Subject: Foldable camera quadcopter for next season

We import toys for two large retail chains, who reopen our prices every year. We need a foldable quadcopter with a camera, for beginners flying indoors and on calm days outside. We expect to sell 100,000 a year. The target is 14 US dollars ex works with battery and guards, without the handset. Bought parts must be types that several makers sell, so we can answer the next price round.

Folded, with its guards off, it must fit a space of 175 x 140 x 70 mm in our carton. Open, with guards on, it may be 350 mm long and 350 mm wide at most. Mass with guards: 175 g at most. It carries no payload.

We want 12 minutes of hover, and lift of at least 1.5 times its weight on a full charge. The battery is 3.7 V nominal, charges from the 5 V micro USB lead we already pack, and changes without tools. A spare must be safe in a pocket with coins and keys.

It flies from our 2.4 GHz handset and sends video to a phone by WiFi. The pilot tilts the front camera from level to straight down; a second, fixed view looks down. It should notice a wall 0.4 m away on any of its four sides. Lights must show which way it points at dusk.

Beginners land badly: one foot must take 15 N. They also break propellers, so these must change at home with a small screwdriver. The arms must stay open in flight without a separate lock to forget, even after months folded in a store or a parked car at 60 °C.

You have your own toolroom and moulding shop, and regular suppliers of castings, turned and pressed metal, springs, rubber, textiles, printed packaging, circuit boards, motors and cells.

## Design

**What sets the size**

1. **Load cases.** I budget 136 g with guards, so each rotor hovers at 0.136 x 9.81 / 4 = 0.33 N. Full lift is set at 0.59 N a rotor. The landing case is 15 N upward on one foot.

2. **Propellers of 130 mm.** Ideal hover power is T^1.5 / √(2ρA) = 0.33^1.5 / √(2 x 1.2 x 0.0133) = 1.1 W a rotor. Half the diameter would double it and cost about half the flight time. A 150 mm propeller would make the folded craft about 176 mm long, over the carton's 175 mm.

3. **Arms that swing flat beside a narrow waist.** Rigid arms would leave the craft about 290 mm across. The hinges stand at x ±46 and y ±56 mm, with 43 mm from hinge to rotor. The front arms swing 126° aft and the rear arms 140° forward. Folded, the pods lie 3.6 mm from each other, and the rear ones 1.9 mm from the waist. Rotors on two levels would nest more easily, but one diagonal would need pods or propellers of a different height. On one level all four gear sets are alike, and four arm and cover mouldings serve, because diagonal corners share a hand. The price is that the folded blades interlock: the user twists them apart, opens the front arms, turns their blades across, then opens the rear arms.

**Turning a large propeller with a cheap motor**

4. **Brushed motor and one gear stage.** A brushless motor could drive the propeller directly, but needs a three-phase controller for each rotor. The price aim rules that out. A common 8.5 x 20 mm coreless motor gives 0.72 mN m steadily, while the propeller takes 3.7 mN m in hover, so direct drive fails. Nine teeth into 54 give 6:1:
   - steady: 0.72 x 6 x 0.92 = 4.0 mN m, against 3.7 in hover;
   - at the 2.5 A limit: 0.53 x (2.5 − 0.25) x 6 x 0.92 = 6.6 mN m, against 3.7 x 1.77 = 6.5 at full lift, with almost no margin.

5. **Gear centres in one moulding.** At module 0.3 the centre distance is 9.45 mm. Three fingers of the arm's upper half grip the top of the motor can, and the same half seats the upper rotor bush, so the joint between the halves does not shift the mesh there. The rotor shaft is ground to 1.97 mm for stock 2 mm bronze bushes, because the two bushes sit in different mouldings. The gear is acetal, the pinion nylon and the shaft hardened 420 stainless steel.

**Arms that hold themselves open**

6. **Hinge.** Each arm turns on a 5 mm post of the lower shell, between an ear of each shell. One 2 mm screw closes it. The landing load makes 15 N x 33.6 mm = 0.50 N m at the hinge and about 0.9 N m where the ear meets the body. Two keels of the upper arm half reach into its cover, and a rib runs along each ear.

7. **Detent.** A steel spring and ball would add parts at four corners. Instead a tongue of the arm cover, 8 mm wide and 2.1 mm thick, carries a ridge that clicks into the lower ear. Lifted 0.95 mm, it pushes with about 10 N (ABS at 2,200 MPa). With 40° flanks and 17° of friction it lets go at 10 x tan 57° x 5.6 mm ≈ 0.09 N m, against a rotor torque of 0.0065 N m. The open notch keeps the tongue bent by 0.35 mm, which presses the arm on its stop. The folded notch is as deep as the ridge, so the tongue lies slack in a hot car.

8. **Leads.** Each arm has a motor pair and a lamp pair. They rise 5 mm from the hinge axis, so folding mostly twists them, and a clip in the ear holds them. The arm plugs are rated 3 A on 22 AWG wire; with these 26 AWG leads, their heating at the 2.5 A limit is to be tested.

**A battery that must be safe on its own**

9. **Cell and pack.** Hover takes about 18 W, or 4.9 A, so 12 minutes use 0.98 Ah. A 1,000 mAh cell would land empty; I take a 1,200 mAh pouch of 30 x 50 x 9 mm. Its case slides in at the tail and latches. It holds the charger and a 15 A fuse, so a spare charges outside the craft. The USB socket is covered when the pack is in, so it charges only when taken out.

10. **Terminals.** Fins stand 1.6 mm proud of the terminal faces, but two keys on one ring can still reach in, and the cell's protection circuit cuts off only above 12 A, so 12 x 4.2 = 50 W can pass on a full charge. The terminals must move behind slots too narrow for a key or coin; the slots' width and craft contacts to suit have to be worked out. Two chamfered lower edges let the pack in one way up only.

**Seeing and being seen**

11. **Camera.** A 2 g servo tilts the nose camera through a toothed sector. A stabilised gimbal would cost more motors and mass, so the picture moves with the craft. The fixed camera sits in the belly under the WiFi module.

12. **Obstacle sensing.** Four infrared lamps look out to the sides and are pulsed in turn, so one receiver in a dome serves all four. Four receivers would need more parts. Without guards, the dome is the craft's highest point, at 60.4 mm.

13. **Lights.** White lamps in the nose show heading from the front only, and red lamps under all four pods would form a square, alike from the side and from behind. So the front pods have green lamps and the rear ones red. From the side the two colours stand 2 x (56 + 49.4 x sin 37°) = 171 mm apart, green leading; from behind, only the red lenses face the pilot. Front and rear arms of one hand differ in this lamp alone. Its tint shows through the clear lens and keeps them apart at assembly.

**Making it**

- At 100,000 a year all 28 plastic designs are injection moulded. The upper shell's flanks have 1.5° of draft, the lower hull leans 6°, and most ribs have 0.6°.
- ABS: shells, arms, camera housing, pack. PC: light bar, lenses, dome. PP: propellers and guards, which must bend.
- Battery contacts (phosphor bronze) and pack terminals (brass) are stamped and nickel plated. The barometer's foam is die cut.
- Rotor shafts are turned, knurled, cross-drilled while soft, hardened and ground.
- Boards are FR4. Motors, cell, bushes, servo, cameras, WiFi module, plugs and 42 tapping screws are bought.

**Putting it together and taking it apart**

1. Press pinions on motors and gears on shafts; build each arm, with a green lamp for the front or a red one for the rear, and close it with three screws.
2. Fit servo, camera, WiFi module, light board and light bar to the lower shell.
3. Lay in the tray, screw down the flight board, set the arms on their posts and plug them in.
4. Build the obstacle module on the upper shell, connect it, close the shells, and drive four hinge and four shell screws.
5. Fit the propellers, rear ones first, then slide in the pack. Guards are packed loose and snap on.

For service, a propeller comes off by one cross screw below its hub. With the propellers off, eight screws open the body.

**Check against the brief**

- Folded size: met, 156 x 126 x 60 mm over the blades, against 175 x 140 x 70 mm.
- Open with guards: met, 318 mm wide and 303 mm long, against 350 mm each way (392 mm from corner to corner).
- Mass, 175 g: met on estimate as drawn, but to be weighed again with the larger cell and motors that hover needs. The budget is 136 g, but shell walls of 1.05 to 1.2 mm, needed to fill the moulds, may bring it to about 156 g.
- Hover, 12 minutes: not yet met, and to be tested. By estimate it just holds at 136 g, with 0.98 of 1.2 Ah used and 3.7 of the motor's steady 4.0 mN m. At 156 g it falls to about 10 minutes, a miss, and hover torque rises to 4.2 mN m, above the motor's steady 4.0. Openings cannot take out the 156 − 136 = 20 g: in 1.2 mm ABS that is 15,900 mm², more than roof and belly together. So the 175 − 156 = 19 g still free must go into a cell of about 1,200 x (175 / 136)^1.5 = 1,750 mAh, some 10 g heavier, and into stronger motors that lift 1.5 x 175 = 263 g, with 15 N on a foot still held.
- Lift, 1.5 times weight: to be tested. On a full charge I estimate 1.75 at 136 g and 1.53 at 156 g. Near empty I estimate 1.35 at 136 g. At 175 g the present motors would give 1.75 x 136 / 175 = 1.36 on a full charge, a miss, so they must be replaced by the stronger ones.
- 3.7 V battery, change without tools: met, by a 3.7 V cell and a latch pressed with a finger. Micro USB: the pack has the window, but its socket is still to be drawn.
- Spare among coins and keys: missed. Fins are drawn and a fuse is planned, but they are not enough (point 10); the new terminals are to be tested.
- Handset and WiFi link: to be tested.
- Camera tilt: the housing is free to turn from 0 to 90°; the servo must turn 90 x 36 / 32 = 101° for it, to be tested. Fixed downward view: met.
- Wall at 0.4 m: to be tested, on dark walls too; I expect 0.5 to 0.8 m, but have no sum for it.
- Heading lights: met, with green from the front, red from behind and both colours from the side (point 13). The white nose lamps are still to be drawn.
- 15 N on a foot: to be tested, at the ears above all.
- Arms hold after storage at 60 °C: to be tested. A craft stored open keeps its tongues bent and may lose grip; if it does, a steel spring must take over from the tongue.
- Propeller change: met, one screw if spares come with their caps on, two if the cap is moved over.
- Price, 14 US dollars ex works: not costed, which must be done before release. Brushed motors, shared arm hands, one receiver and moulded springs serve it.
- Several sources: served by the common sizes of motor, cell, bush and plug. Not shown for the servo, WiFi module and cameras: second makers must be found whose parts fit the same seats.

**Not yet in the model below**

- Pack terminals: no release before they are redrawn.
- Cell and motors: no release before the larger ones are chosen and the bay and arms fit them.
- Board parts: the micro USB socket, the charger's circuit, the fuse and the white nose lamps must be laid out on their boards, which are drawn bare. So must the controller, MOSFETs, sensors and radio on the flight board, which is drawn with only its sockets, switch and battery contacts.

design.py (build123d, millimetres) builds the pieces and their assembly, and ends with product, the parts list, where each made piece names the folder of its shop programs. Its other words: bodies: what moves as one, the first standing still; joins: how the copies of a body hold; joints: a tree, each at 0 in the pose drawn; after: joints that move first; holds_by: the pair that keeps a setting, or hand, or load; stops: copies that meet at the end of a range; couples: gears, screws, belts and cables; followers: pushed along until they touch; cables: drawn only; order: each copy with the way it comes from, and how far; show: about six seconds of the product at work; comes_out: pulls right out; beside: lies by the product; limbs: a latch, tab or flap that bends as part of its piece; yearly: how many are made in a year; spec: the ratings, loads, sizes and flows of such a product; drives: what moves each axis; tools: tool points with their payload; balances: it walks, flies, swims or balances. Part 1 of 3:

FILE: design.py
"""Folding camera quadcopter with geared brushed drives, drawn folded. The nose points to -y, the craft's left to +x."""
import functools
import math

from build123d import *


# ---- Mouldings
WALL = 1.0
HULL, SKIN = 1.05, 1.2  # the wall of the roof, the black hull and the camera, and that of the grey flanks, the panel and the ears
DRAFT = 1.5
RIB_DRAFT = 0.6
RIB = 1.2
PLAY = 0.2
PRESS = 0.04
PILOT = 0.8  # pilot hole of a self-tapping screw, as a share of its thread
CLEAR = 0.3  # a screw's clearance hole over its thread
HINGE_SCREW, BODY_SCREW, SMALL_SCREW, HUB_SCREW = 2.0, 1.7, 1.4, 1.2
BOARD = 0.8

# ---- Body
SEAM = 26.5
BELLY = 12.6
FLOOR = BELLY + HULL
NOSE_Y, TAIL_Y = -71, 67
NOSE = [(0, NOSE_Y), (16.8, -69.5), (25.5, -64.5)]
CHEST_X, WAIST_X, HIP_X, TAIL_X = 25.5, 21.7, 26.5, 14
FLANK = [(CHEST_X, -13), (WAIST_X, -9)]
HIP = [(WAIST_X, 22.5), (HIP_X, 28), (HIP_X, 49.5)]
HIP_TOP = 38.3
TAIL_BEVEL, TAIL_BEVEL_Z = 33, 35
HULL_LEAN, HULL_CHAMFER = 6, 1.5
CHIN_Y, CHIN_Z = -56.3, 22.5
SKIRT_Y, SKIRT_Z = (-29, -13.5), 24
# Roof: y, crown height, crease x, crease height, fall of the shoulder in degrees
ROOF = [(-73, 33.9, 16.8, 33.7, 9), (-58, 37.2, 18.3, 36.6, 16), (-35, 41.0, 18.2, 40.2, 25), (-12, 43.6, 17.2, 42.5, 28),
        (15, 44.9, 16.6, 43.9, 27), (42, 43.8, 16.2, 42.9, 26), (69, 39.9, 15.8, 39.1, 24)]
GROOVE, GROOVE_DEPTH = 0.5, 0.25
NOSE_SEAM = [(0, -58.6), (10, -57.9), (18.4, -56.3), (27, -49.5)]
ROOF_SEAM = [(0, -13), (10, -12.7), (17.2, -12), (23, -7.5)]
PANEL_W, PANEL_Y, PANEL_R, PANEL_BORDER, PANEL_STEP, PANEL_STEPS = 25, (11, 60.7), 5, 1.5, 0.25, 3
KEY_Y, KEY_D, KEY_STEM, KEY_END, KEY_GAP, KEY_TRAVEL = 22, 9.4, 5, 32, 0.5, 0.25
KEY_LEAF, KEY_ROOT, KEY_PAD, KEY_PIN_D = (40.7, 41.8), 36, (9, 4), 1.6
SHELL_SCREWS = [(s * x, y) for x, y in ((19.5, -24), (20.2, 31.5)) for s in (1, -1)]
VENT_PITCH, VENT_W, VENT_L = 3.6, 2, 14
VENTS = [(6, -8.5, -45), (3, -11, -26), (3, 11, -20)]  # count, x and y of the slots round the WiFi module
BAY_WINDOW_W, BAY_WINDOW_Y = 26, (14, 56)  # the pack's underside lies in the open air
BAY_RIBS, BAY_RAIL_TOP, BAY_POST_Y, BAY_KEY_Y = (-1, 14), 17, 55, 50
TRAY_SPIGOT_D, TRAY_SPIGOT_L = 3.2, 0.6

# ---- Ears and hinges
HINGE_X, HINGE_Y, EAR_ANGLE = 46, 56, 37
EAR_R, EAR_LENGTH, EAR_CHAMFER = 9, 36, 1.2
EAR_TOP, EAR_UNDER, EAR_SEAT, EAR_BOTTOM = 34, 31, 23, 21
SINK_D, SINK_Z = 4.1, EAR_UNDER + SKIN
POST_D = 5
TRACK_R, TRACK_W = 5.6, 1.6  # the ring that the arm and its detent ride on
DETENT, DETENT_PRELOAD, DETENT_LAND, DETENT_FLANK = 0.6, 0.35, 0.6, 40  # the ridge's depth in the open notch, its preload there, its crest and its slope
DETENT_W, DETENT_ROOT, DETENT_T, DETENT_LEAD = 8, 21.5, 2.1, 1  # the tongue, and the degrees by which the open notch lies past the stop
WIRE_R, WIRE_ANGLE, WIRE_SLOT, CLIP_AT, CLIP_Z = 5, 125, 2.7, (-18, 3), 27.5  # the leads' slot in the arm's root and their clip in the ear
SHOULDER = 4.5  # the arm's stop, behind its hinge
SPINE_OFFSET, SPINE_END, SPINE_STEP = -1.5, -31, -16  # the rib along each ear, from its hinge
CORNERS = {"front left": (1, -1), "front right": (-1, -1), "rear left": (1, 1), "rear right": (-1, 1)}
FOLD = {-1: 126, 1: 140}  # swing of the front and of the rear arms

# ---- Arms: x runs from the hinge to the rotor
ARM, ROOT_R, NECK_R = 43, 7.5, 6.4
ARM_TOP, ARM_BOTTOM, ARM_CHAMFER = EAR_UNDER - PLAY / 2, EAR_SEAT + PLAY / 2, 0.8
POD_R, POD_TOP, POD_DECK, LOBE_R, LOBE_TOP, BOSS_TOP = 12.7, 35.1, 34.5, 6.2, 34.3, 37
POD_SLOTS, POD_SLOT_R, POD_SLOT_W, POD_SLOT_ARC = (-120, -60, 0, 60, 120), (5.2, 7.8), 1.2, 38
BOWL = [(SEAM, 43, POD_R), (23.5, 43, 12.3), (19, 42.2, 11.1), (15, 40.6, 9.3), (11, 38, 6.6), (6.5, 34.7, 3.2)]  # z, centre, radius
FOOT = [(0, 3.9), (1, 4.9), (5.5, 5.4), (11, 5.7), (SEAM - 3, LOBE_R - 0.1)]  # z, radius
ARM_SCREWS = [(24.5, 0), (48.1, 9), (48.1, -9)]
KEEL_T, KEEL_Z = 0.9, 24.3  # the arm's walls go on down inside its cover
BOWL_VENTS, BOWL_VENT_D = [(38, 7), (41, 8.6)], 1.8
ARM_SCREW_Z, ARM_BOSS_D, ARM_PILOT = 24.6, 3, 0.6  # the arm's bosses reach into its cover and locate it
LENS_X, LENS_W, LENS_L, LENS_TOP = 49.4, 5, 8, 20.5
SOCKET_Y, SOCKET_W, SOCKET_H, SOCKET_END = 4.4, 4, 1.85, 9.2  # for a guard's prongs

# ---- Rotor drive
MODULE, PINION_Z, GEAR_Z, SHIFT = 0.3, 9, 54, 0.45
PINION_STUB, BACKLASH = 0.05, 0.06  # the pinion's tips keep a land of 0.09, and all backlash comes off the gear's teeth; contact ratio 1.38
MOTOR_X = ARM - MODULE * (PINION_Z + GEAR_Z) / 2
MOTOR_D, MOTOR_L, MOTOR_Z, MOTOR_SHAFT, MOTOR_SHAFT_L = 8.5, 20, 9.5, 1, 5  # 8520 can
MOTOR_WIRE, THIN_WIRE, FLAT_CABLE = 0.8, 0.5, 0.2  # the motors' leads are 26 AWG in FEP
LEAD_SLOT = 22  # heading of the slot for the motor's leads
SEAT_TOP = 15.5
GEAR_LEVEL, GEAR_W, PINION_W = 30.8, 2, 2.6
SPRUE_STUB = 0.35  # the gear's hub is so much shorter at its lower end, where the stub of its sprue stands
BUSH_BORE, BUSH_D, BUSH_L = 2, 4, 2.5  # stock sintered bush 2 x 4 x 2.5, bore G7
RUNNING_FIT = 0.03  # ground off the shaft, whose two bushes sit in different mouldings
SHAFT_D, SHAFT_Z, SHAFT_L, KNURL, KNURL_D = BUSH_BORE - RUNNING_FIT, 23.5, 23, (4.5, 8.5), 2.1
SHAFT_FLAT, SHAFT_FLAT_L = 0.7, 3.5  # clocks the propeller, so that its screw finds the cross hole
BUSH_Z = (SEAM - BUSH_L, POD_DECK - WALL)

# ---- Propellers
PROP_R, TIP_R = 65, 2.6
# Blade: radius, chord in plan, height of the leading and of the trailing edge; then thickness, and camber as a share of the chord
BLADE = [(4, 9.6, 48.1, 45.0, 1.3, 0.04), (9, 11.2, 48.4, 44.7, 1.3, 0.04), (14, 14, 48.8, 44.2, 1.2, 0.04), (21, 15.6, 49, 44, 1.1, 0.045),
         (30, 14.9, 48.8, 44.5, 1, 0.055), (42, 13.4, 48.4, 45.2, 0.95, 0.07), (54, 11.6, 48, 45.8, 0.9, 0.08), (PROP_R, 9.8, 47.7, 46.3, 0.85, 0.08)]
EDGE = 0.55  # thickness of the blades' edges
HUB_AF, HUB_CORNER, HUB_Z, HUB_TOP, SPIGOT_TOP = 14, 4, 44, 49, 52
STEM_D, STEM_Z, STEM_SCREW_Z, CAP_SCREW_Z = 5.4, 37.6, 41, 50.8
CAP_EAVE, CAP_TOP = 52.4, 56.2
COUNTERWEIGHT = 2.1  # the hub's wall is so much thicker opposite the cap's screw
PROP_HEADING = {"front left": 79.5, "front right": -79.5, "rear left": -100, "rear right": 102}

# ---- Guards: x runs outward from the rotor
GUARD_R, GUARD_ANGLE, GUARD_BEND, GUARD_LEAN, GUARD_TOP, GUARD_BOW = 80, 21, 22, 4, 65, 3.2
STRUT_W, STRUT_T, STRUT_DRAFT = 2.4, 2.1, 12
PRONG_T, PRONG_W, TINE_W, TINE_X, TINE_BARB, TINE_CATCH = 1.8, SOCKET_W - 0.1, 1.3, (6.8, 15.2), 0.45, 63

# ---- Light bar
BAR_TOP, BAR_T = 32.3, 1.2
BAR_END = 25.3
LAMP_X, LAMP_W, LAMP_H, LAMP_DEPTH = 21, 6, 3.4, 3.5
BAR_RIBS, BAR_RIB_PITCH, BAR_RIB_X, BADGE_W = 4, 1.25, (5.5, 16), (11, 8)
LIGHT_BOARD_Y, LIGHT_BOARD_W, LIGHT_BOARD_Z = -61.7, 47.6, (25, 32)

# ---- Camera: its pieces are drawn about the tilt axis
TILT_Y, TILT_Z, TILT = -64, 14, 90
CAMERA_R, CAMERA_FRONT, CAMERA_W, CAMERA_FACE_W, CAMERA_CORNER = 7.3, 10.8, 28.4, 26, 2.7
PLATE_W, PLATE_H, PLATE_T, EYE_X, EYE_D = 23, 11.2, 1, -6.8, 6.4
TRUNNION_D, TRUNNION_L, CAMERA_SCREW_X = 4, 3, 8
CHEEK_D, CHEEK_X, CHEEK_L, CHEEK_NECK = 12.4, 14.4, 4.4, 4
TILT_MODULE, SECTOR_Z, SERVO_GEAR_Z, TILT_GEAR_X, TILT_GEAR_W = 0.5, 36, 32, 1, 2.5
MESH_ANGLE, SERVO_X, SERVO = 40, 4.5, (14, 16, 8)
SERVO_SCREWS = [(11.5, -57.6), (11.5, -36.8)]
SENSOR_W, SENSOR_T, BARREL_D, BARREL_L = 8, 3, 6, 3.2
BELLY_EYE_Y, WIFI, WIFI_Z, WIFI_SCREWS = -23, (26, 22), 20.5, [(-10.5, -14.5), (10.5, -31.5)]

# ---- Obstacle module
MOD_HALF = [(8.3, -17.6), (14, -13), (16.3, 8.7), (9.2, 15.4)]
MOD_Y, MOD_BASE, MOD_SEAM = -1, 45.3, 49
MOD_CREST = (9.8, 5, 59)  # half width, y and height of the roof's ridge
MOD_FALL = (12.5, 14, 26)  # of the front, rear and side facets, degrees
STUB_D, STUB_BORE, STUB_OUT = 4.2, 2.3, 2.8
DOME_D = 5.2  # leaves a wall of 1 round the receiver
MOD_SCREWS = [(6.5, -7.5), (-6.5, 5.5)]
LED_D, LED_L, LED_FLANGE, LED_PITCH, LED_LEG = 3, 5.2, 3.8, 2.54, 2.5  # T-1 lamp
IR_BOARD_INSET, LEAD_AT, LEAD_HOLE, LAMP_OUT = 2.2, (0.5, 4.5), 6.8, 0.3
MOD_WINDOWS = [(-3.7, -7.3, 14, 13), (8.8, 2.5, 7, 13)]  # x, y, width and length of the openings in the base's floor
CHIMNEY_D, CHIMNEY_TOP = 6.8, 55.9  # stands on the board and shuts the receiver off from the lamps
RECEIVER_PITCH = 1.27

# ---- Battery pack
PACK_W, PACK_Y, PACK_SEAM, PACK_TOP = 32.6, -4, 21.2, SEAM - PLAY
PACK_KEY = 1.9  # the chamfer on the two lower edges, without which the pack does not pass the bay's corners
CELL, CELL_Y, TAPE = (30, 50, 9), 12.2, 0.1  # 903048 pouch, and 2 for its protection circuit
PACK_BOARD, PACK_BOARD_Y = (30, 10), 2.2
LATCH_Y, LATCH_W, LATCH_TRAVEL, BARB, BARB_L, OVERTRAVEL = (-2.8, 9.9), 10, 1.15, 0.8, 4, 0.3
CONTACT_X, CONTACT_Y, CONTACT_W, STRIP, STRIP_BEND = 6, -7.2, 4.5, 0.3, 0.9
CONTACT_FREE = 15  # degrees by which a contact is bent further than it sits
CONTACT_BAR = 6  # width of the tray's bar that backs the contacts
TERMINAL_W, TERMINAL_LEG, TERMINAL_DROP, SHROUD = 5, 3.7, 6.5, 2
WELD_RIDGE, WELD_TRAP = (0.35, 0.3), (0.45, 0.15)  # width and height of the energy director, and of the groove that takes its melt
CHARGE_LAMP = (11.8, PACK_BOARD_Y)
PACK_VENTS, PACK_VENT_PITCH, PACK_VENT = 3, 2.6, (5, 1.4)

# ---- Flight board
TRAY_TOP = SEAM + WALL
BOARD_W, BOARD_Y, BOARD_Z = 36, (-20, 35), 31
BOARD_TOP = BOARD_Z + BOARD
BOARD_SCREWS = [(s * 15, y) for y in (-16.7, 31.7) for s in (1, -1)]
ROOF_END, ROOF_SLOTS, ROOF_SLOT_PITCH, ROOF_SLOT = 65, 5, 5, (25, 3.6)  # the tray's roof over the rear of the bay
ARM_SOCKETS = {name: (sx * 6.8, BOARD_Y[sy > 0] - sy * 6.2) for name, (sx, sy) in CORNERS.items()}  # JST EH, 2.5 pitch
EH_PITCH, PICO_PITCH, PICO_OFFSET = 2.5, 1.25, 0.45
SIGNAL_SOCKETS = {"lights": (2, 0, -9), "servo": (3, 13.4, -9.5), "wifi": (4, -13, -9.5), "obstacle": (5, 0, -3)}  # PicoBlade: ways, no two alike, x, y
SWITCH_W, SWITCH_H, BUTTON_H = 6, 3.5, 5
BAROMETER, FOAM = (-13.5, 15), (6, 6, 4)


# ---------------------------------------------------------------- shapes that many pieces use

def sin(a):
    return math.sin(math.radians(a))


def cos(a):
    return math.cos(math.radians(a))


def tan(a):
    return math.tan(math.radians(a))


def polar(r, a, x=0, y=0):
    return x + r * cos(a), y + r * sin(a)


def both_sides(half):
    """An outline from its +x half, nose first."""
    return half + [(-x, y) for x, y in reversed(half) if x]


def inset_outline(points, by):
    """A polygon with every side moved inward."""
    turn = math.copysign(1, sum(a[0] * b[1] - a[1] * b[0] for a, b in zip(points, points[1:] + points[:1])))
    moved = []
    for before, at, after in zip(points[-1:] + points, points, points[1:] + points[:1]):
        m, n = (Vector(a[1] - b[1], b[0] - a[0]).normalized() * turn for a, b in ((before, at), (at, after)))
        corner = Vector(at) + (m + n) * by / (1 + m.dot(n))
        moved.append((corner.X, corner.Y))
    return moved


def stacked(points, levels):
    """A polygon carried through levels of (z, inset)."""
    return Solid.make_loft([Wire.make_polygon([(x, y, z) for x, y in inset_outline(points, by)]) for z, by in levels], ruled=True)


def prism(points, root, tip, draft=RIB_DRAFT, inset=0):
    """A polygon raised from z = root to z = tip, narrowing by its draft."""
    return stacked(points, [(root, inset), (tip, inset + abs(tip - root) * tan(draft))])


def oblong(xs, ys):
    return [(xs[0], ys[0]), (xs[1], ys[0]), (xs[1], ys[1]), (xs[0], ys[1])]


def about(middle, width):
    return middle - width / 2, middle + width / 2


def block(xs, ys, zs):
    return Solid.make_box(*(abs(b - a) for a, b in (xs, ys, zs)), Plane((min(xs), min(ys), min(zs))))


def rib(xs, ys, root, tip):
    """A drafted rib, of the given size at its tip."""
    return prism(oblong(xs, ys), root, tip, inset=-abs(tip - root) * tan(RIB_DRAFT))


def rod(d, start, end):
    way = Vector(end) - Vector(start)
    return Solid.make_cylinder(d / 2, way.length, Plane(start, z_dir=way))


def peg(at, d, root, tip, draft=RIB_DRAFT):
    """An upright drafted boss or core pin, d across at its tip."""
    if not draft:
        return rod(d, (*at, root), (*at, tip))
    return Solid.make_cone(d / 2 + abs(tip - root) * tan(draft), d / 2, abs(tip - root), Plane((*at, root), z_dir=(0, 0, tip - root)))


def turned(profile, at=(0, 0), arc=(0, 360)):
    """A solid of revolution about an upright axis, from (radius, z) corners."""
    face = Face(Wire.make_polygon([(*polar(r, min(arc), *at), z) for r, z in profile]))
    return Solid.revolve(face, max(arc) - min(arc), Axis((*at, 0), (0, 0, 1)))


def along_x(section, xs):
    """A polygon of (y, z) corners, drawn out along x."""
    return Solid.extrude(Face(Wire.make_polygon([(xs[0], y, z) for y, z in section])), (xs[1] - xs[0], 0, 0))


def along_y(section, ys):
    """A polygon of (x, z) corners, drawn out along y."""
    return Solid.extrude(Face(Wire.make_polygon([(x, ys[0], z) for x, z in section])), (0, ys[1] - ys[0], 0))


def turned_dome(at, d, root, tip):
    """An upright pin with a half-round end."""
    r, way = d / 2, math.copysign(1, tip - root)
    spring = tip - way * r
    with BuildPart() as pin:
        with BuildSketch(Plane.XZ):
            with BuildLine():
                Polyline((0, tip), (0, root), (r, root), (r, spring))
                ThreePointArc((r, spring), polar(r, 45 * way, 0, spring), (0, tip))
            make_face()
        revolve(axis=Axis.Z)
    return Pos(*at) * pin.part


def lead_in(at, d, z, way, size=0.3):
    """The chamfer at the mouth of an upright hole that runs from z along way."""
    return turned([(0, z - way * 0.01), (d / 2 + size, z - way * 0.01), (d / 2 - 0.1, z + way * (size + 0.1)), (0, z + way * (size + 0.1))], at)


def rounded_stack(levels, plane=Plane.XY, at=(0, 0)):
    """A ruled loft through rounded rectangles of (height above the plane, width, depth, corner radius); a radius of half the depth gives a slot."""
    with BuildPart() as body:
        for z, w, h, r in levels:
            with BuildSketch(plane.offset(z)):
                with Locations(at):
                    SlotOverall(w, h) if 2 * r >= h else RectangleRounded(w, h, r)
        loft(ruled=True)
    return body.part


def gear_face(module, teeth, shift=0.0, backlash=0.0, first=0.0, stub=0.0):
    """Involute teeth of 20 degrees, with tips shortened by stub modules; the middle of one tooth lies at the angle first."""
    pitch = module * teeth / 2
    base, tip, root = pitch * cos(20), pitch + module * (1 + shift - stub), pitch - module * (1.25 - shift)
    involute = lambda r: math.degrees(math.tan(a := math.acos(min(base / r, 1))) - a)
    thick = module * (math.pi / 2 + 2 * shift * tan(20)) - backlash
    half = lambda r: math.degrees(thick / pitch / 2) + involute(pitch) - involute(r)
    radii = [max(base, root), (max(base, root) + tip) / 2, tip]
    with BuildSketch() as face:
        with BuildLine():
            for k in range(teeth):
                a = first + 360 * k / teeth
                for side in (-1, 1):
                    ThreePointArc(*(polar(r, a + side * half(r)) for r in radii))
                    if root < base:
                        Line(polar(root, a + side * half(base)), polar(base, a + side * half(base)))
                ThreePointArc(polar(tip, a - half(tip)), polar(tip, a), polar(tip, a + half(tip)))
                ThreePointArc(polar(root, a + half(root)), polar(root, a + 180 / teeth), polar(root, a + 360 / teeth - half(root)))
        make_face()
    return face.sketch


# ---------------------------------------------------------------- the body's skin

PLAN = both_sides(NOSE + FLANK + HIP + [(TAIL_X, TAIL_Y)])
TAIL_SLANT = math.degrees(math.atan2(HIP_X - TAIL_X, TAIL_Y - HIP[2][1]))


def tail_y(x):
    """Where the tail's slanted side stands at x."""
    return TAIL_Y - (x - TAIL_X) / tan(TAIL_SLANT)


@functools.cache
def under_roof(inset=0.0):
    """All that lies under the crowned roof and its shoulders."""
    with BuildPart() as roof:
        for y, crown, x, crease, fall in ROOF:
            crease -= inset / cos(fall)
            edge = crease - (32 - x) * tan(fall)
            with BuildSketch(Plane.XZ.offset(-y)):
                with BuildLine():
                    ThreePointArc((x, crease), (0, crown - inset), (-x, crease))
                    Polyline((-x, crease), (-32, edge), (-32, 5), (32, 5), (32, edge), (x, crease))
                make_face()
        loft()
    return roof.part


def ear_place(corner):
    """x points out along the ear; its closed side lies toward hand(corner) * y."""
    sx, sy = CORNERS[corner]
    return Location((sx * HINGE_X, sy * HINGE_Y, 0), (0, 0, math.degrees(math.atan2(sy * sin(EAR_ANGLE), sx * cos(EAR_ANGLE)))))


def hand(corner):
    return math.prod(CORNERS[corner])


def swing(corner):
    return FOLD[CORNERS[corner][1]]


def arm_place(corner):
    return ear_place(corner) * Rot(0, 0, -hand(corner) * swing(corner))


def arm_half_width(x):
    return ROOT_R + (NECK_R - ROOT_R) * x / MOTOR_X


def arm_way(corner, z):
    """What an arm sweeps between its two stops, from the seam to z."""
    h, a = hand(corner), -swing(corner)
    side = lambda x: (x * cos(a) + arm_half_width(x) * sin(a), x * sin(a) - arm_half_width(x) * cos(a))
    points = [(-SHOULDER, 14), (-SHOULDER, 0), side(4), side(30), (14, -30), (14, 14)]
    past = math.copysign(4, SEAM - z)
    levels = [(SEAM + past, 0), (SEAM, 0), (z, abs(z - SEAM) * tan(RIB_DRAFT))]
    return ear_place(corner) * stacked([(u, h * n) for u, n in points], levels)


def ear_body(levels):
    """An ear through levels of (z, radius)."""
    return rounded_stack([(z, EAR_LENGTH + 2 * r, 2 * r, r) for z, r in levels], at=(-EAR_LENGTH / 2, 0))


def stop_block(corner, root):
    return rib((-SHOULDER - 2, -SHOULDER), (hand(corner) * 6.7, hand(corner) * (EAR_R - 0.6)), root, SEAM)


def spine(corner, end, root, tip):
    """The rib that carries an ear's bending into the body."""
    return ear_place(corner) * rib((SPINE_END, end), about(hand(corner) * SPINE_OFFSET, RIB), root, tip)


def track(root, tip, arc=(0, 360)):
    inner, outer = about(TRACK_R, TRACK_W)
    return turned([(inner, root), (outer, root), (outer - 0.05, tip), (inner + 0.05, tip)], arc=arc)


@functools.cache
def upper_skin(inset=0.0):
    """The grey half with its ears; with an inset, the room inside it. Both reach below the seam."""
    low = SKIRT_Z - 1 - inset
    flare = inset - (SEAM - low) * tan(DRAFT)
    cabin = both_sides(NOSE + FLANK + [(WAIST_X, tail_y(WAIST_X)), (TAIL_X, TAIL_Y)])
    hip_start = (WAIST_X - 3, HIP[0][1] - 3 * (HIP[1][1] - HIP[0][1]) / (HIP_X - WAIST_X))
    hip = both_sides([hip_start] + HIP[1:] + [(WAIST_X - 3, tail_y(WAIST_X - 3))])
    ear = ear_body([(low, EAR_R - flare), (EAR_TOP - EAR_CHAMFER - 0.4 * inset, EAR_R - inset - 0.16), (EAR_TOP - inset, EAR_R - EAR_CHAMFER - 0.16 - 0.4 * inset)])
    with BuildPart() as skin:
        add(prism(cabin, low, 50, DRAFT, flare))
        add(under_roof(inset * HULL / SKIN), mode=Mode.INTERSECT)
        add(prism(hip, low, HIP_TOP - inset, DRAFT, flare))
        for x, a in ((0, 90), (TAIL_X, TAIL_SLANT), (-TAIL_X, 180 - TAIL_SLANT)):
            normal = Vector(*polar(cos(TAIL_BEVEL), a), sin(TAIL_BEVEL))
            split(bisect_by=Plane(Vector(x, TAIL_Y, TAIL_BEVEL_Z) - normal * inset, z_dir=normal), keep=Keep.BOTTOM)
        add([ear_place(corner) * ear for corner in CORNERS])
    return skin.part


@functools.cache
def lower_skin(inset=0.0):
    """The black half with its ears, cut away under the nose for the camera; with an inset, the room inside it."""
    deep = inset * SKIN / HULL
    top, knee = SEAM + inset, BELLY + HULL_CHAMFER + 0.5 * inset
    lean = lambda z: inset + (SEAM - z) * tan(HULL_LEAN)
    ear = ear_body([(top, EAR_R - 0.9 * deep), (EAR_BOTTOM + 0.7 + 0.6 * deep, EAR_R - deep - 0.5), (EAR_BOTTOM + deep, EAR_R - 1.2 - 0.6 * deep)])
    with BuildPart() as skin:
        add(stacked(PLAN, [(top, lean(top)), (knee, lean(knee)), (BELLY + inset, lean(knee) + HULL_CHAMFER - 0.7 * inset)]))
        add(rib((-40, 40), (-80, CHIN_Y + inset), BELLY - 1, CHIN_Z + deep), mode=Mode.SUBTRACT)
        add([ear_place(corner) * ear for corner in CORNERS])
    return skin.part


def roof_cut(face, depth):
    """What takes an outline so deep out of the roof."""
    return Solid.extrude(Pos(0, 0, 30) * face, (0, 0, 20)) - under_roof(depth)


def seam_line(half):
    with BuildSketch() as line:
        with BuildLine():
            for dy in (-GROOVE / 2, GROOVE / 2):
                (_, y0), _, (x2, y2), (x3, y3) = half
                ThreePointArc((-x2, y2 + dy), (0, y0 + dy), (x2, y2 + dy))
                for s in (1, -1):
                    Line((s * x2, y2 + dy), (s * x3, y3 + dy))
            for s in (1, -1):
                Line((s * x3, y3 - GROOVE / 2), (s * x3, y3 + GROOVE / 2))
        make_face()
    return line.face()


def panel_outline(inset):
    with BuildSketch() as panel:
        with Locations((0, sum(PANEL_Y) / 2)):
            RectangleRounded(PANEL_W - 2 * inset, PANEL_Y[1] - PANEL_Y[0] - 2 * inset, PANEL_R - 0.8 * inset)
    return panel.face()


def key_outline(grow=0.0, tail=0.0):
    """The power key: a disc with a stem."""
    with BuildSketch() as key:
        with Locations((0, KEY_Y)):
            Circle(KEY_D / 2 + grow)
            Rectangle(KEY_STEM + 2 * grow, KEY_END + tail - KEY_Y, align=(Align.CENTER, Align.MIN))
    return key.face()


def skirt_way(side, grow=0.0, reach=CHEST_X + 2):
    """The tab of the grey flank that hangs into a notch of the black one."""
    return prism(oblong((side * (CHEST_X - 2.5), side * reach), SKIRT_Y), SEAM + 0.01, SKIRT_Z - grow, 5, -grow)


def bar_window():
    return prism(oblong((-30, 30), (NOSE_Y - 2, NOSE[2][1] + BAR_T)), SEAM - 1, BAR_TOP, DRAFT, -0.2)


def hinge_sinks():
    return [ear_place(corner) * peg((0, 0), SINK_D, EAR_TOP + 1, SINK_Z) for corner in CORNERS]


SHELL_SCREW_Z = SEAM - TRAY_SPIGOT_L - 0.1 - SKIN
BAY_X = PACK_W / 2 + PLAY


def shell_screw_sinks():
    return [peg(at, 3.5, BELLY - 1, SHELL_SCREW_Z) for at in SHELL_SCREWS]


MOD_SEAT = MOD_BASE - 3.5
KEY_TIP = BOARD_TOP + BUTTON_H
KEY_PINS = [(s * KEY_PAD[0] / 4, KEY_ROOT + KEY_PAD[1] / 2) for s in (1, -1)]


@functools.cache
def make_upper_shell():
    with BuildPart() as room:
        add(upper_skin(SKIN))
        add(roof_cut(panel_outline(-HULL), SKIN + PANEL_STEPS * PANEL_STEP), mode=Mode.SUBTRACT)
        for corner in CORNERS:
            # Track and spine stop short of the sector that the arm's leads sweep
            arc = [hand(corner) * a for a in (30 - WIRE_ANGLE, 330 - WIRE_ANGLE - swing(corner))]
            ear = [peg((0, 0), SINK_D + 2 * SKIN, EAR_TOP, EAR_UNDER), track(EAR_TOP, EAR_UNDER, arc), stop_block(corner, EAR_TOP)]
            add([ear_place(corner) * feature for feature in ear] + [spine(corner, SPINE_STEP, 42, SEAM)], mode=Mode.SUBTRACT)
        # Fingers that keep the tray's roof down, and the post of the barometer's foam
        add([rib((s * (BAY_X - 1.5), s * (BAY_X + 1)), about(BAY_POST_Y, RIB), 46, TRAY_TOP) for s in (1, -1)], mode=Mode.SUBTRACT)
        add([Location((*BAROMETER, 0), (0, 0, a)) * rib(about(0, FOAM[0] - 2), about(0, RIB), 46, BOARD_TOP + FOAM[2]) for a in (0, 90)], mode=Mode.SUBTRACT)
        add([peg(at, 3.6, 46, TRAY_TOP) for at in SHELL_SCREWS], mode=Mode.SUBTRACT)
        add([peg(at, 4.6, 46, MOD_SEAT) for at in MOD_SCREWS], mode=Mode.SUBTRACT)
        # Seat and pins of the power key
        add(rib(about(0, KEY_PAD[0]), (KEY_ROOT, KEY_ROOT + KEY_PAD[1]), 46, KEY_LEAF[1]), mode=Mode.SUBTRACT)
        add([peg(at, KEY_PIN_D, 46, KEY_LEAF[0] - 0.3, 0) for at in KEY_PINS], mode=Mode.SUBTRACT)
        # Fingers that keep the light board down
        add([rib(about(s * 8, RIB), about(LIGHT_BOARD_Y - BOARD / 2, 3), 38, LIGHT_BOARD_Z[1] + 0.1) for s in (1, -1)], mode=Mode.SUBTRACT)
    with BuildPart() as shell:
        add(upper_skin())
        add(block((-60, 60), (-80, 80), (0, SEAM)) - [skirt_way(1), skirt_way(-1)], mode=Mode.SUBTRACT)
        add(room.part, mode=Mode.SUBTRACT)
        add([arm_way(corner, EAR_UNDER) for corner in CORNERS], mode=Mode.SUBTRACT)
        add(bar_window(), mode=Mode.SUBTRACT)
        # Seams, the stepped panel and the power key's window
        add([roof_cut(seam_line(half), GROOVE_DEPTH) - block((-40, 40), (-80, 80), (0, EAR_TOP + 0.2)) for half in (NOSE_SEAM, ROOF_SEAM)], mode=Mode.SUBTRACT)
        for k in range(PANEL_STEPS):
            add(roof_cut(panel_outline(k * PANEL_BORDER), (k + 1) * PANEL_STEP), mode=Mode.SUBTRACT)
        add(Solid.extrude(Pos(0, 0, 40) * key_outline(KEY_GAP, 0.1), (0, 0, 10)), mode=Mode.SUBTRACT)
        # Seats and lead hole of the obstacle module
        add([peg(at, 6, MOD_BASE - 2.2, MOD_BASE) - under_roof(WALL / 2) for at in MOD_SCREWS])
        add([peg(at, BODY_SCREW + CLEAR, 40, 50, 0) for at in MOD_SCREWS] + [peg(LEAD_AT, LEAD_HOLE, 40, 50, 0)], mode=Mode.SUBTRACT)
        # Screw holes
        add(hinge_sinks(), mode=Mode.SUBTRACT)
        add([ear_place(corner) * peg((0, 0), HINGE_SCREW + CLEAR, EAR_UNDER - 1, EAR_TOP, 0) for corner in CORNERS], mode=Mode.SUBTRACT)
        add([peg(at, PILOT * BODY_SCREW, SEAM, TRAY_TOP + 6.5, 0) for at in SHELL_SCREWS], mode=Mode.SUBTRACT)
    return shell.part


def make_power_key():
    """A cap that lies flush in the panel, on a leaf under the roof; its plunger stands on the switch."""
    floor = PANEL_STEPS * PANEL_STEP
    with BuildSketch() as sign:
        with Locations((0, KEY_Y)):
            Circle(3.3)
            Circle(3.3 - GROOVE, mode=Mode.SUBTRACT)
            Rectangle(2.6, 4, align=(Align.CENTER, Align.MAX), mode=Mode.SUBTRACT)
            Rectangle(GROOVE, 3.6, align=(Align.CENTER, Align.MAX))
    with BuildPart() as key:
        extrude(Pos(0, 0, KEY_LEAF[0]) * key_outline(), amount=5, taper=RIB_DRAFT)
        add(under_roof(floor), mode=Mode.INTERSECT)
        add(Solid.extrude(Pos(0, 0, KEY_LEAF[0]) * key_outline(-SKIN, -SKIN), (0, 0, 5)) & under_roof(floor + WALL + GROOVE_DEPTH), mode=Mode.SUBTRACT)
        add([roof_cut(face, floor + GROOVE_DEPTH) for face in sign.faces()], mode=Mode.SUBTRACT)
        add(peg((0, KEY_Y), 2, KEY_LEAF[1] + 1.4, KEY_TIP))
        add([block(about(0, KEY_STEM - 0.2), (KEY_END - 0.5, KEY_ROOT), KEY_LEAF), block(about(0, KEY_PAD[0]), (KEY_ROOT, KEY_ROOT + KEY_PAD[1]), KEY_LEAF)])
        add([peg(at, KEY_PIN_D + 0.1, *KEY_LEAF, 0) for at in KEY_PINS], mode=Mode.SUBTRACT)
    return key.part


SERVO_Y, SERVO_Z = polar(TILT_MODULE * (SECTOR_Z + SERVO_GEAR_Z) / 2 + 0.05, MESH_ANGLE, TILT_Y, TILT_Z)
CHEEK_SCREWS = [(s * (CHEEK_X + CHEEK_L / 2), TILT_Y) for s in (1, -1)]
SERVO_XS, SERVO_YS, SERVO_ZS = (SERVO_X, SERVO_X + SERVO[0]), (SERVO_Y - SERVO[2] / 2, SERVO_Y - SERVO[2] / 2 + SERVO[1]), about(SERVO_Z, SERVO[2])


def detent_vee(crest, low, high):
    """The ridge's section with its crest at that height, between two levels."""
    return both_sides([(DETENT_LAND / 2 + (z - crest) / tan(DETENT_FLANK), z) for z in (low, high)])


def detent_notches(corner):
    """Two Vs across the track. The open one is shallower than the ridge, so the tongue stays bent in flight; folded away it lies slack and does not creep."""
    notches = ((DETENT_LEAD, EAR_SEAT - DETENT), (-swing(corner), EAR_SEAT - DETENT - DETENT_PRELOAD))
    return [ear_place(corner) * Rot(0, 0, hand(corner) * a) * along_x(detent_vee(crest, crest - 0.1, EAR_SEAT + 0.5), about(TRACK_R, TRACK_W + 0.6)) for a, crest in notches]


def lead_clip(corner):
    """A fork in the ear, into which the arm's four leads are pressed."""
    u, n = CLIP_AT[0], hand(corner) * CLIP_AT[1]
    fork = rib(about(u, RIB), about(n, 2 * MOTOR_WIRE + 2 * RIB), EAR_BOTTOM + 0.5, CLIP_Z + 2.6)
    return ear_place(corner) * (fork - rib(about(u, 3), about(n, 2 * MOTOR_WIRE), CLIP_Z + 3, CLIP_Z))


def camera_window():
    """The way of the tilt gears and of the camera's flat cable through the chin."""
    return rib((EYE_X - 3.5, TILT_GEAR_X + TILT_GEAR_W + 0.6), (TILT_Y - 4.5, CHIN_Y + 2.4), CHIN_Z + 2, BELLY - 1)


def bay_mouth():
    """Its lower corners stay filled, and let only the pack's chamfered side pass."""
    key = PACK_KEY + 0.1
    section = both_sides([(BAY_X - key, FLOOR), (BAY_X, FLOOR + key), (BAY_X + (SEAM - FLOOR) * tan(RIB_DRAFT), SEAM + 1)])
    return along_y(section, (BAY_KEY_Y - 1, TAIL_Y + 5))


def sill_ramp():
    """Lifts the latch's barb over the sill as the pack comes out."""
    y = BAY_WINDOW_Y[1]
    return along_x([(y - 1, BELLY + 0.2), (y, BELLY + 0.2), (y + 1.5, FLOOR), (y + 1.5, FLOOR + 1), (y - 1, FLOOR + 1)], about(0, LATCH_W + 2))


def bay_lips():
    """What is taken off the jambs and the sill of the bay's mouth, so that they end blunt."""
    key = BAY_X - PACK_KEY - 0.2
    jamb, lean = tail_y(BAY_X + 1.1), (SEAM - BELLY) * tan(HULL_LEAN) / sin(TAIL_SLANT)
    sections = [[(x, y, z) for x, y in oblong((key, BAY_X + 3), (start, TAIL_Y))] for z, start in ((BELLY, jamb - lean), (SEAM, jamb))]
    lip = Solid.make_loft([Wire.make_polygon(section) for section in sections], ruled=True)
    sill = block((-key, key), (TAIL_Y - 12, TAIL_Y), (BELLY, FLOOR + 0.1)) - prism(PLAN, BELLY, SEAM, 0, (SEAM - BELLY) * tan(HULL_LEAN) + HULL_CHAMFER - 0.4)
    return [lip, lip.mirror(Plane.YZ), sill]


@functools.cache
def make_lower_shell():
    root = BELLY + SKIN / 2
    with BuildPart() as room:
        add(lower_skin(HULL))
        add([ear_place(corner) * stop_block(corner, EAR_BOTTOM) for corner in CORNERS], mode=Mode.SUBTRACT)
        add([spine(corner, -TRACK_R - TRACK_W, root, SEAM) for corner in CORNERS], mode=Mode.SUBTRACT)
        add([peg(at, 3.5 + 2 * SKIN, root, SEAM) for at in SHELL_SCREWS], mode=Mode.SUBTRACT)
        for s in (1, -1):
            # Battery bay: a rail from end to end, its corner at the mouth, braces that stand back from it, a post under the tray's roof, and the end stop
            add(rib((s * (BAY_X + 0.05), s * (BAY_X + 0.05 + RIB)), (PACK_Y, TAIL_Y), root, BAY_RAIL_TOP), mode=Mode.SUBTRACT)
            add(rib((s * (BAY_X - PACK_KEY - 0.5), s * (BAY_X + 0.5)), (BAY_KEY_Y, TAIL_Y), root, FLOOR + PACK_KEY + 0.5), mode=Mode.SUBTRACT)
            add([rib((s * (BAY_X + 0.5), s * CHEST_X), about(y, RIB + 0.2), root, SEAM - 1) for y in BAY_RIBS], mode=Mode.SUBTRACT)
            add(rib((s * (BAY_X + 0.5), s * HIP_X), about(BAY_POST_Y, RIB), root, SEAM), mode=Mode.SUBTRACT)
            add(rib((s * 11, s * 15), (PACK_Y - OVERTRAVEL - RIB, PACK_Y - OVERTRAVEL), root, PACK_SEAM), mode=Mode.SUBTRACT)
            # Slots for the light board and the light bar's lip
            fork = rib((s * 21.3, s * 26), about(LIGHT_BOARD_Y - BOARD / 2, BOARD + 2.1 * RIB), CHIN_Z, SEAM)
            add(fork - rib((s * 20, s * (LIGHT_BOARD_W / 2 + 0.1)), about(LIGHT_BOARD_Y - BOARD / 2, BOARD + 0.15), SEAM + 1, LIGHT_BOARD_Z[0]), mode=Mode.SUBTRACT)
            add(rib(about(s * 12.7, RIB), (NOSE_Y + 3.6, NOSE_Y + 5.6), CHIN_Z, SEAM - 0.5), mode=Mode.SUBTRACT)
        # Servo cradle
        for x in (SERVO_XS[0] + 2, SERVO_XS[1] - 2):
            cradle = rib(about(x, RIB), (CHIN_Y + 0.5, SERVO_YS[1] + 1.5), root, CHIN_Z + SKIN)
            add(cradle - rib(about(x, 3), (SERVO_YS[0] - 0.05, SERVO_YS[1] + 0.05), SEAM, SERVO_ZS[0]), mode=Mode.SUBTRACT)
        # Pocket of the belly camera and posts of the WiFi module
        pocket = rib(about(0, SENSOR_W + 2.6), about(BELLY_EYE_Y, SENSOR_W + 2.6), root, BELLY + BARREL_L + SENSOR_T - 1)
        add(pocket - rib(about(0, SENSOR_W + 0.1), about(BELLY_EYE_Y, SENSOR_W + 0.1), WIFI_Z, BELLY + BARREL_L), mode=Mode.SUBTRACT)
        add([peg(at, 3.6, root, WIFI_Z) for at in WIFI_SCREWS], mode=Mode.SUBTRACT)
    with BuildPart() as shell:
        add(lower_skin())
        add(room.part, mode=Mode.SUBTRACT)
        add([arm_way(corner, EAR_SEAT) for corner in CORNERS], mode=Mode.SUBTRACT)
        for corner in CORNERS:
            post = turned([(0, EAR_BOTTOM + 0.5), (POST_D / 2, EAR_BOTTOM + 0.5), (POST_D / 2 - 0.12, EAR_UNDER - 0.3), (POST_D / 2 - 0.3, EAR_UNDER), (0, EAR_UNDER)])
            add([ear_place(corner) * feature for feature in (post, track(EAR_BOTTOM + 0.5, EAR_SEAT))] + [lead_clip(corner)])
            add([ear_place(corner) * peg((0, 0), PILOT * HINGE_SCREW - 0.1, EAR_UNDER + 1, EAR_BOTTOM + 1.5), *detent_notches(corner)], mode=Mode.SUBTRACT)
        add([peg(SERVO_SCREWS[0], 3.6, CHIN_Z + 0.5, SERVO_ZS[1]), peg(SERVO_SCREWS[1], 3.6, root, SERVO_ZS[1])])
        for s in (1, -1):
            # Tabs that locate the upper shell, and ribs under the chin that square a cheek
            add([rib((s * (BAY_X + 1), s * (WAIST_X - SKIN - PLAY)), about(y, RIB + 0.1), SEAM - 1, SEAM + 1.5) for y in BAY_RIBS])
            behind, beside = TILT_Y + CHEEK_NECK / 2 + 0.1, CHEEK_X + CHEEK_L - 0.5
            corner = [((CHEEK_X + 0.4, beside + RIB), (behind, behind + RIB)), ((beside, beside + RIB), (TILT_Y - 1.5, behind + RIB))]
            add([rib((s * x0, s * x1), ys, CHIN_Z + 0.5, CHIN_Z - 0.8) for (x0, x1), ys in corner])
        add([skirt_way(1, 0.1), skirt_way(-1, 0.1), bay_mouth(), sill_ramp(), camera_window()], mode=Mode.SUBTRACT)
        add(bay_lips(), mode=Mode.SUBTRACT)
        # Belly: vents, the windows of the bay and of the latch, and the lens hole
        with BuildSketch(Plane.XY.offset(BELLY)):
            for count, x, y in VENTS:
                with Locations((x, y)), GridLocations(VENT_PITCH, 1, count, 1):
                    SlotOverall(VENT_L, VENT_W, rotation=90)
            with Locations((0, sum(BAY_WINDOW_Y) / 2)):
                RectangleRounded(BAY_WINDOW_W, BAY_WINDOW_Y[1] - BAY_WINDOW_Y[0], 3)
        extrude(amount=HULL, mode=Mode.SUBTRACT)
        add(block(about(0, LATCH_W + 7), (LATCH_Y[1] - 11, LATCH_Y[1] + 0.1), (BELLY - 1, FLOOR + 1)), mode=Mode.SUBTRACT)
        add(peg((0, BELLY_EYE_Y), BARREL_D + PLAY, WIFI_Z, BELLY - 1), mode=Mode.SUBTRACT)
        # Screw holes
        add(shell_screw_sinks() + [peg(at, TRAY_SPIGOT_D + 0.05, SEAM + 0.1, SHELL_SCREW_Z + SKIN, 5) for at in SHELL_SCREWS], mode=Mode.SUBTRACT)
        add([peg(at, BODY_SCREW + CLEAR, SHELL_SCREW_Z - 1, TRAY_TOP, 0) for at in SHELL_SCREWS], mode=Mode.SUBTRACT)
        add([peg(at, SMALL_SCREW + CLEAR, CHIN_Z - 1, CHIN_Z + 2, 0) for at in CHEEK_SCREWS], mode=Mode.SUBTRACT)
        add([peg(at, PILOT * SMALL_SCREW, SERVO_ZS[1] + 1, SERVO_ZS[1] - 4.8, 0) for at in SERVO_SCREWS], mode=Mode.SUBTRACT)
        add([peg(at, PILOT * SMALL_SCREW, WIFI_Z + 1, FLOOR, 0) for at in WIFI_SCREWS], mode=Mode.SUBTRACT)
    return shell.part


def nose_y(x):
    """Where the nose's face stands at x."""
    (x0, y0), (x1, y1) = NOSE[:2] if abs(x) <= NOSE[1][0] else NOSE[1:]
    return y0 + (abs(x) - x0) * (y1 - y0) / (x1 - x0)


def nose_band(x, front, back, zs):
    """A strip that follows the nose out to +-x, from front to back behind its face."""
    xs = [-x, *(k for k in (-NOSE[1][0], 0, NOSE[1][0]) if abs(k) < x), x]
    return prism([(k, nose_y(k) + front) for k in xs] + [(k, nose_y(k) + back) for k in reversed(xs)], *zs, 0)


BAR_MID = (SEAM + BAR_TOP) / 2


def lamp_cup(side, grow=0.0):
    """A headlamp's reflector, which narrows toward its LED and is open in front of it."""
    plane = Plane((side * LAMP_X, nose_y(LAMP_X), BAR_MID), x_dir=(1, 0, 0), z_dir=(0, 1, 0))
    return rounded_stack([(-2.5, LAMP_W + 1.2 + 2 * grow, LAMP_H + 0.6 + 2 * grow, 1.3 + grow), (LAMP_DEPTH + 0.1 * (not grow), 2.6 + 2 * grow, 2.2 + 2 * grow, 0.8 + grow)], plane)


@functools.cache
def make_light_bar():
    """In opal polycarbonate: the two inner lamps shine through its ribs."""
    with BuildPart() as bar:
        add(nose_band(BAR_END, 0, BAR_T, (SEAM, BAR_TOP - 0.05)))
        add([lamp_cup(s, BAR_T) & nose_band(BAR_END - 1, BAR_T / 2, 8, (SEAM + 0.1, BAR_TOP - 0.2)) for s in (1, -1)])
        add([lamp_cup(s) for s in (1, -1)], mode=Mode.SUBTRACT)
        # The lip that drops behind the lower shell's rim
        for s in (1, -1):
            add(nose_band(14.5, BAR_T + 0.05, BAR_T + 1.2, (SEAM - 1.6, SEAM + 1.2)) & block((s * 10.5, s * 15), (-80, 0), (0, 40)))
            add(nose_band(14.5, BAR_T / 2, BAR_T + 0.5, (SEAM, SEAM + 1.2)) & block((s * 10.5, s * 15), (-80, 0), (0, 40)))
        # Ribs on each side of a plain, raised trapezoid
        with BuildSketch(Plane.XZ.offset(-NOSE_Y + 1)) as badge:
            Polygon(*both_sides([(BADGE_W[1] / 2, SEAM + 0.7), (BADGE_W[0] / 2, BAR_TOP - 0.9)]), align=None)
        add(extrude(badge.sketch, amount=-3, mode=Mode.PRIVATE) & nose_band(BAR_END, -0.3, 0.5, (SEAM, BAR_TOP)))
        for k in range(BAR_RIBS):
            z = BAR_MID + (k - (BAR_RIBS - 1) / 2) * BAR_RIB_PITCH
            start = BAR_RIB_X[0] + (z - BAR_MID) / 3
            add(nose_band(BAR_RIB_X[1], -0.3, 0.5, about(z, 0.65)) - block((-start, start), (-80, 0), (0, 40)))
    return bar.part


# ---------------------------------------------------------------- arms, pods and rotors

MOTOR_AT, ROTOR_AT, LENS_AT = (MOTOR_X, 0), (ARM, 0), (LENS_X, 0)
MOTOR_TOP = MOTOR_Z + MOTOR_L


def arm_bar(side, levels):
    """The flat bar with its round root, through levels of (z, inset); the stop shoulder stands toward side * y."""
    with BuildPart() as bar:
        for z, by in levels:
            r, neck = ROOT_R - by, NECK_R - by
            with BuildSketch(Plane.XY.offset(z)):
                with BuildLine():
                    ThreePointArc((0, -side * r), (-r, 0), heel := (by - SHOULDER, side * math.sqrt(r * r - (SHOULDER - by) ** 2)))
                    Polyline(heel, (by - SHOULDER, side * r), (0, side * r), (MOTOR_X + 4, side * neck), (MOTOR_X + 4, -side * neck), (0, -side * r))
                make_face()
        loft(ruled=True)
    return bar.part


@functools.cache
def arm_skin(side, inset=0.0):
    """The arm's upper half with the gear drum and the lobe over the motor; with an inset, the room inside it."""
    low, fall = SEAM - inset, 0.15
    with BuildPart() as skin:
        add(arm_bar(side, [(low, inset), (ARM_TOP - ARM_CHAMFER - 0.5 * inset, inset + 0.08), (ARM_TOP - inset, ARM_CHAMFER + 0.08 + 0.5 * inset)]))
        r = POD_R - inset
        rim = [(r - fall, POD_DECK - inset), (0, POD_DECK - inset)] if inset else [(r - fall, POD_TOP - 0.7), (r - 0.8, POD_TOP), (r - 1.7, POD_TOP), (r - 2, POD_DECK), (0, POD_DECK)]
        add(turned([(0, low), (r, low), *rim], ROTOR_AT))
        r = LOBE_R - inset
        add(turned([(0, low), (r, low), (r - fall, LOBE_TOP - 0.7 - 0.6 * inset), (r - 0.8 + 0.3 * inset, LOBE_TOP - inset), (0, LOBE_TOP - inset)], MOTOR_AT))
    return skin.part


@functools.cache
def bowl(inset=0.0):
    with BuildPart() as cup:
        for k, (z, x, r) in enumerate(BOWL):
            with BuildSketch(Plane.XY.offset(z + inset * (0.6 if k else 1))):
                with Locations(Location((x, 0), 180)):
                    Circle(r - inset * 0.98)
        loft()
    return cup.part

@functools.cache
def cover_skin(side, inset=0.0):
    """The arm's lower half with bowl and foot; with an inset, the room inside it."""
    top = SEAM + inset
    with BuildPart() as skin:
        add(arm_bar(side, [(top, inset), (ARM_BOTTOM + ARM_CHAMFER + 0.5 * inset, inset + 0.08), (ARM_BOTTOM + inset, ARM_CHAMFER + 0.08 + 0.5 * inset)]))
        foot = [(r - inset * (0.5 if k == 0 else 1), z + inset * (1, 0.5, 0, 0, 0)[k]) for k, (z, r) in enumerate(FOOT)]
        add(turned([(0, inset), *foot, (foot[-1][0] + 0.03, SEAM - 1), (0, SEAM - 1)], MOTOR_AT))
        add(bowl(inset))
    return skin.part


def hinge_sleeve(root):
    return peg((0, 0), POST_D + PLAY + 2 * WALL, root, SEAM)


def pod_slots():
    with BuildSketch(Plane.XY.offset(POD_DECK)) as slots:
        for r in POD_SLOT_R:
            for a in POD_SLOTS:
                half = POD_SLOT_ARC / 2 - 7 * (r == POD_SLOT_R[0])
                SlotArc(Edge.make_three_point_arc(*(polar(r, a + k * half, *ROTOR_AT) for k in (-1, 0, 1))), POD_SLOT_W)
    return slots.sketch


def wire_slot(side):
    """The leads rise through the root's top close to the hinge's axis, where the ear covers them, folded or open."""
    with BuildSketch(Plane.XY.offset(ARM_TOP - WALL - 0.5)) as slot:
        SlotArc(Edge.make_three_point_arc(*(polar(WIRE_R, -side * (WIRE_ANGLE + a)) for a in (-12, -3, 6))), WIRE_SLOT)
    return Solid.extrude(slot.sketch.face(), (0, 0, 2))


def keel(side):
    """An inner wall that reaches down into the cover, deepest at the hinge."""
    def section(x, bottom):
        outer = arm_half_width(x) - WALL - 0.15
        return Wire.make_polygon([(x, side * y, z) for y, z in ((outer - 0.02, bottom), (outer, SEAM), (outer + 0.5, SEAM), (outer + 0.4, ARM_TOP - WALL),
                                                               (outer - KEEL_T - 0.08, ARM_TOP - WALL / 2), (outer - KEEL_T, bottom))])
    return Solid.make_loft([section(0.5, KEEL_Z), section(10, KEEL_Z), section(DETENT_ROOT - 2.5, SEAM - 0.5)], ruled=True)


GRIP_Y = (2.4, 4.25)  # where the motor pair and the lamp pair begin, beside the arm's first screw


def arm(side):
    with BuildPart() as room:
        add(arm_skin(side, WALL))
        add([hinge_sleeve(ARM_TOP)] + [peg(at, ARM_BOSS_D, POD_TOP, SEAM) for at in ARM_SCREWS], mode=Mode.SUBTRACT)
        # A rib from the hinge to the motor's lobe
        add(rib((POST_D / 2, MOTOR_X - MOTOR_D / 2 - 0.6), about(0, WALL), LOBE_TOP, SEAM), mode=Mode.SUBTRACT)
        # The tooth that pinches the leads on the cover's saddle
        add(rib(about(ARM_SCREWS[0][0], WALL), (-side * 1, -side * ROOT_R), ARM_TOP, SEAM), mode=Mode.SUBTRACT)
        # Ribs that keep a guard's prongs down
        add([rib((ARM + TINE_X[0] + 0.4, ARM + POD_R), about(s * (SOCKET_Y + TINE_W), WALL), POD_TOP, SEAM) for s in (1, -1)], mode=Mode.SUBTRACT)
        # Three fingers grip the top of the motor's can, so that this one moulding sets the gears' centres
        for a in (90, 180, 270):
            finger = rib((2.6, LOBE_R), about(0, RIB), POD_TOP, MOTOR_TOP - 2) - peg((0, 0), MOTOR_D - 1.5 * PRESS, SEAM, MOTOR_TOP + PLAY / 2)
            add(Location((*MOTOR_AT, 0), (0, 0, a)) * finger, mode=Mode.SUBTRACT)
    with BuildPart() as half:
        add(arm_skin(side))
        add(room.part, mode=Mode.SUBTRACT)
        add(turned([(0, POD_DECK - 0.5), (3.15, POD_DECK - 0.5), (3.05, BOSS_TOP - 0.4), (2.7, BOSS_TOP), (0, BOSS_TOP)], ROTOR_AT))
        add([peg(at, ARM_BOSS_D - 0.1, SEAM, SEAM - ARM_PILOT, 5) for at in ARM_SCREWS] + [keel(1), keel(-1)])
        extrude(pod_slots(), amount=-WALL, mode=Mode.SUBTRACT)
        add([wire_slot(side), peg(MOTOR_AT, MOTOR_SHAFT + 1.2, POD_DECK - WALL - 0.1, POD_TOP, 0)], mode=Mode.SUBTRACT)
        # Hinge bore, bush seat and screw pilots
        add(peg((0, 0), POST_D + PLAY - 0.1, SEAM - 1, ARM_TOP + 1), mode=Mode.SUBTRACT)
        add([peg(ROTOR_AT, BUSH_D - PRESS, BUSH_Z[1], BUSH_Z[1] + BUSH_L, 0), lead_in(ROTOR_AT, BUSH_D, BUSH_Z[1], 1)], mode=Mode.SUBTRACT)
        add(peg(ROTOR_AT, BUSH_BORE + 0.5, POD_DECK, BOSS_TOP + 1, 0), mode=Mode.SUBTRACT)
        add([peg(at, PILOT * SMALL_SCREW, SEAM - 1, top, 0) for at, top in zip(ARM_SCREWS, (ARM_TOP - 0.75, POD_DECK - 1.2, POD_DECK - 1.2))], mode=Mode.SUBTRACT)
    return half.part


def lens_plug(grow, root, tip):
    """The foot lens's outline, which narrows downward."""
    levels = [(z, LENS_L + 2 * g, LENS_W + 2 * g, LENS_W / 2 + g) for z in (root, tip) for g in [grow - (LENS_TOP - z) * tan(RIB_DRAFT)]]
    return Location((*LENS_AT, 0), (0, 0, 90)) * rounded_stack(levels)


def arm_screw_sinks():
    """Those in the bowl are open to its side."""
    mouths = [Location((x, y, 0), (0, 0, math.degrees(math.atan2(y, x - ARM)))) * rib((0, 3), about(0, 2.9), 10, ARM_SCREW_Z) for x, y in ARM_SCREWS[1:]]
    return [peg(at, 3, 10, ARM_SCREW_Z) for at in ARM_SCREWS] + mouths


def guard_sockets():
    return [rib((ARM + SOCKET_END - 0.2, ARM + POD_R + 1), about(s * SOCKET_Y, SOCKET_W), SEAM + 1, SEAM - SOCKET_H) for s in (1, -1)]
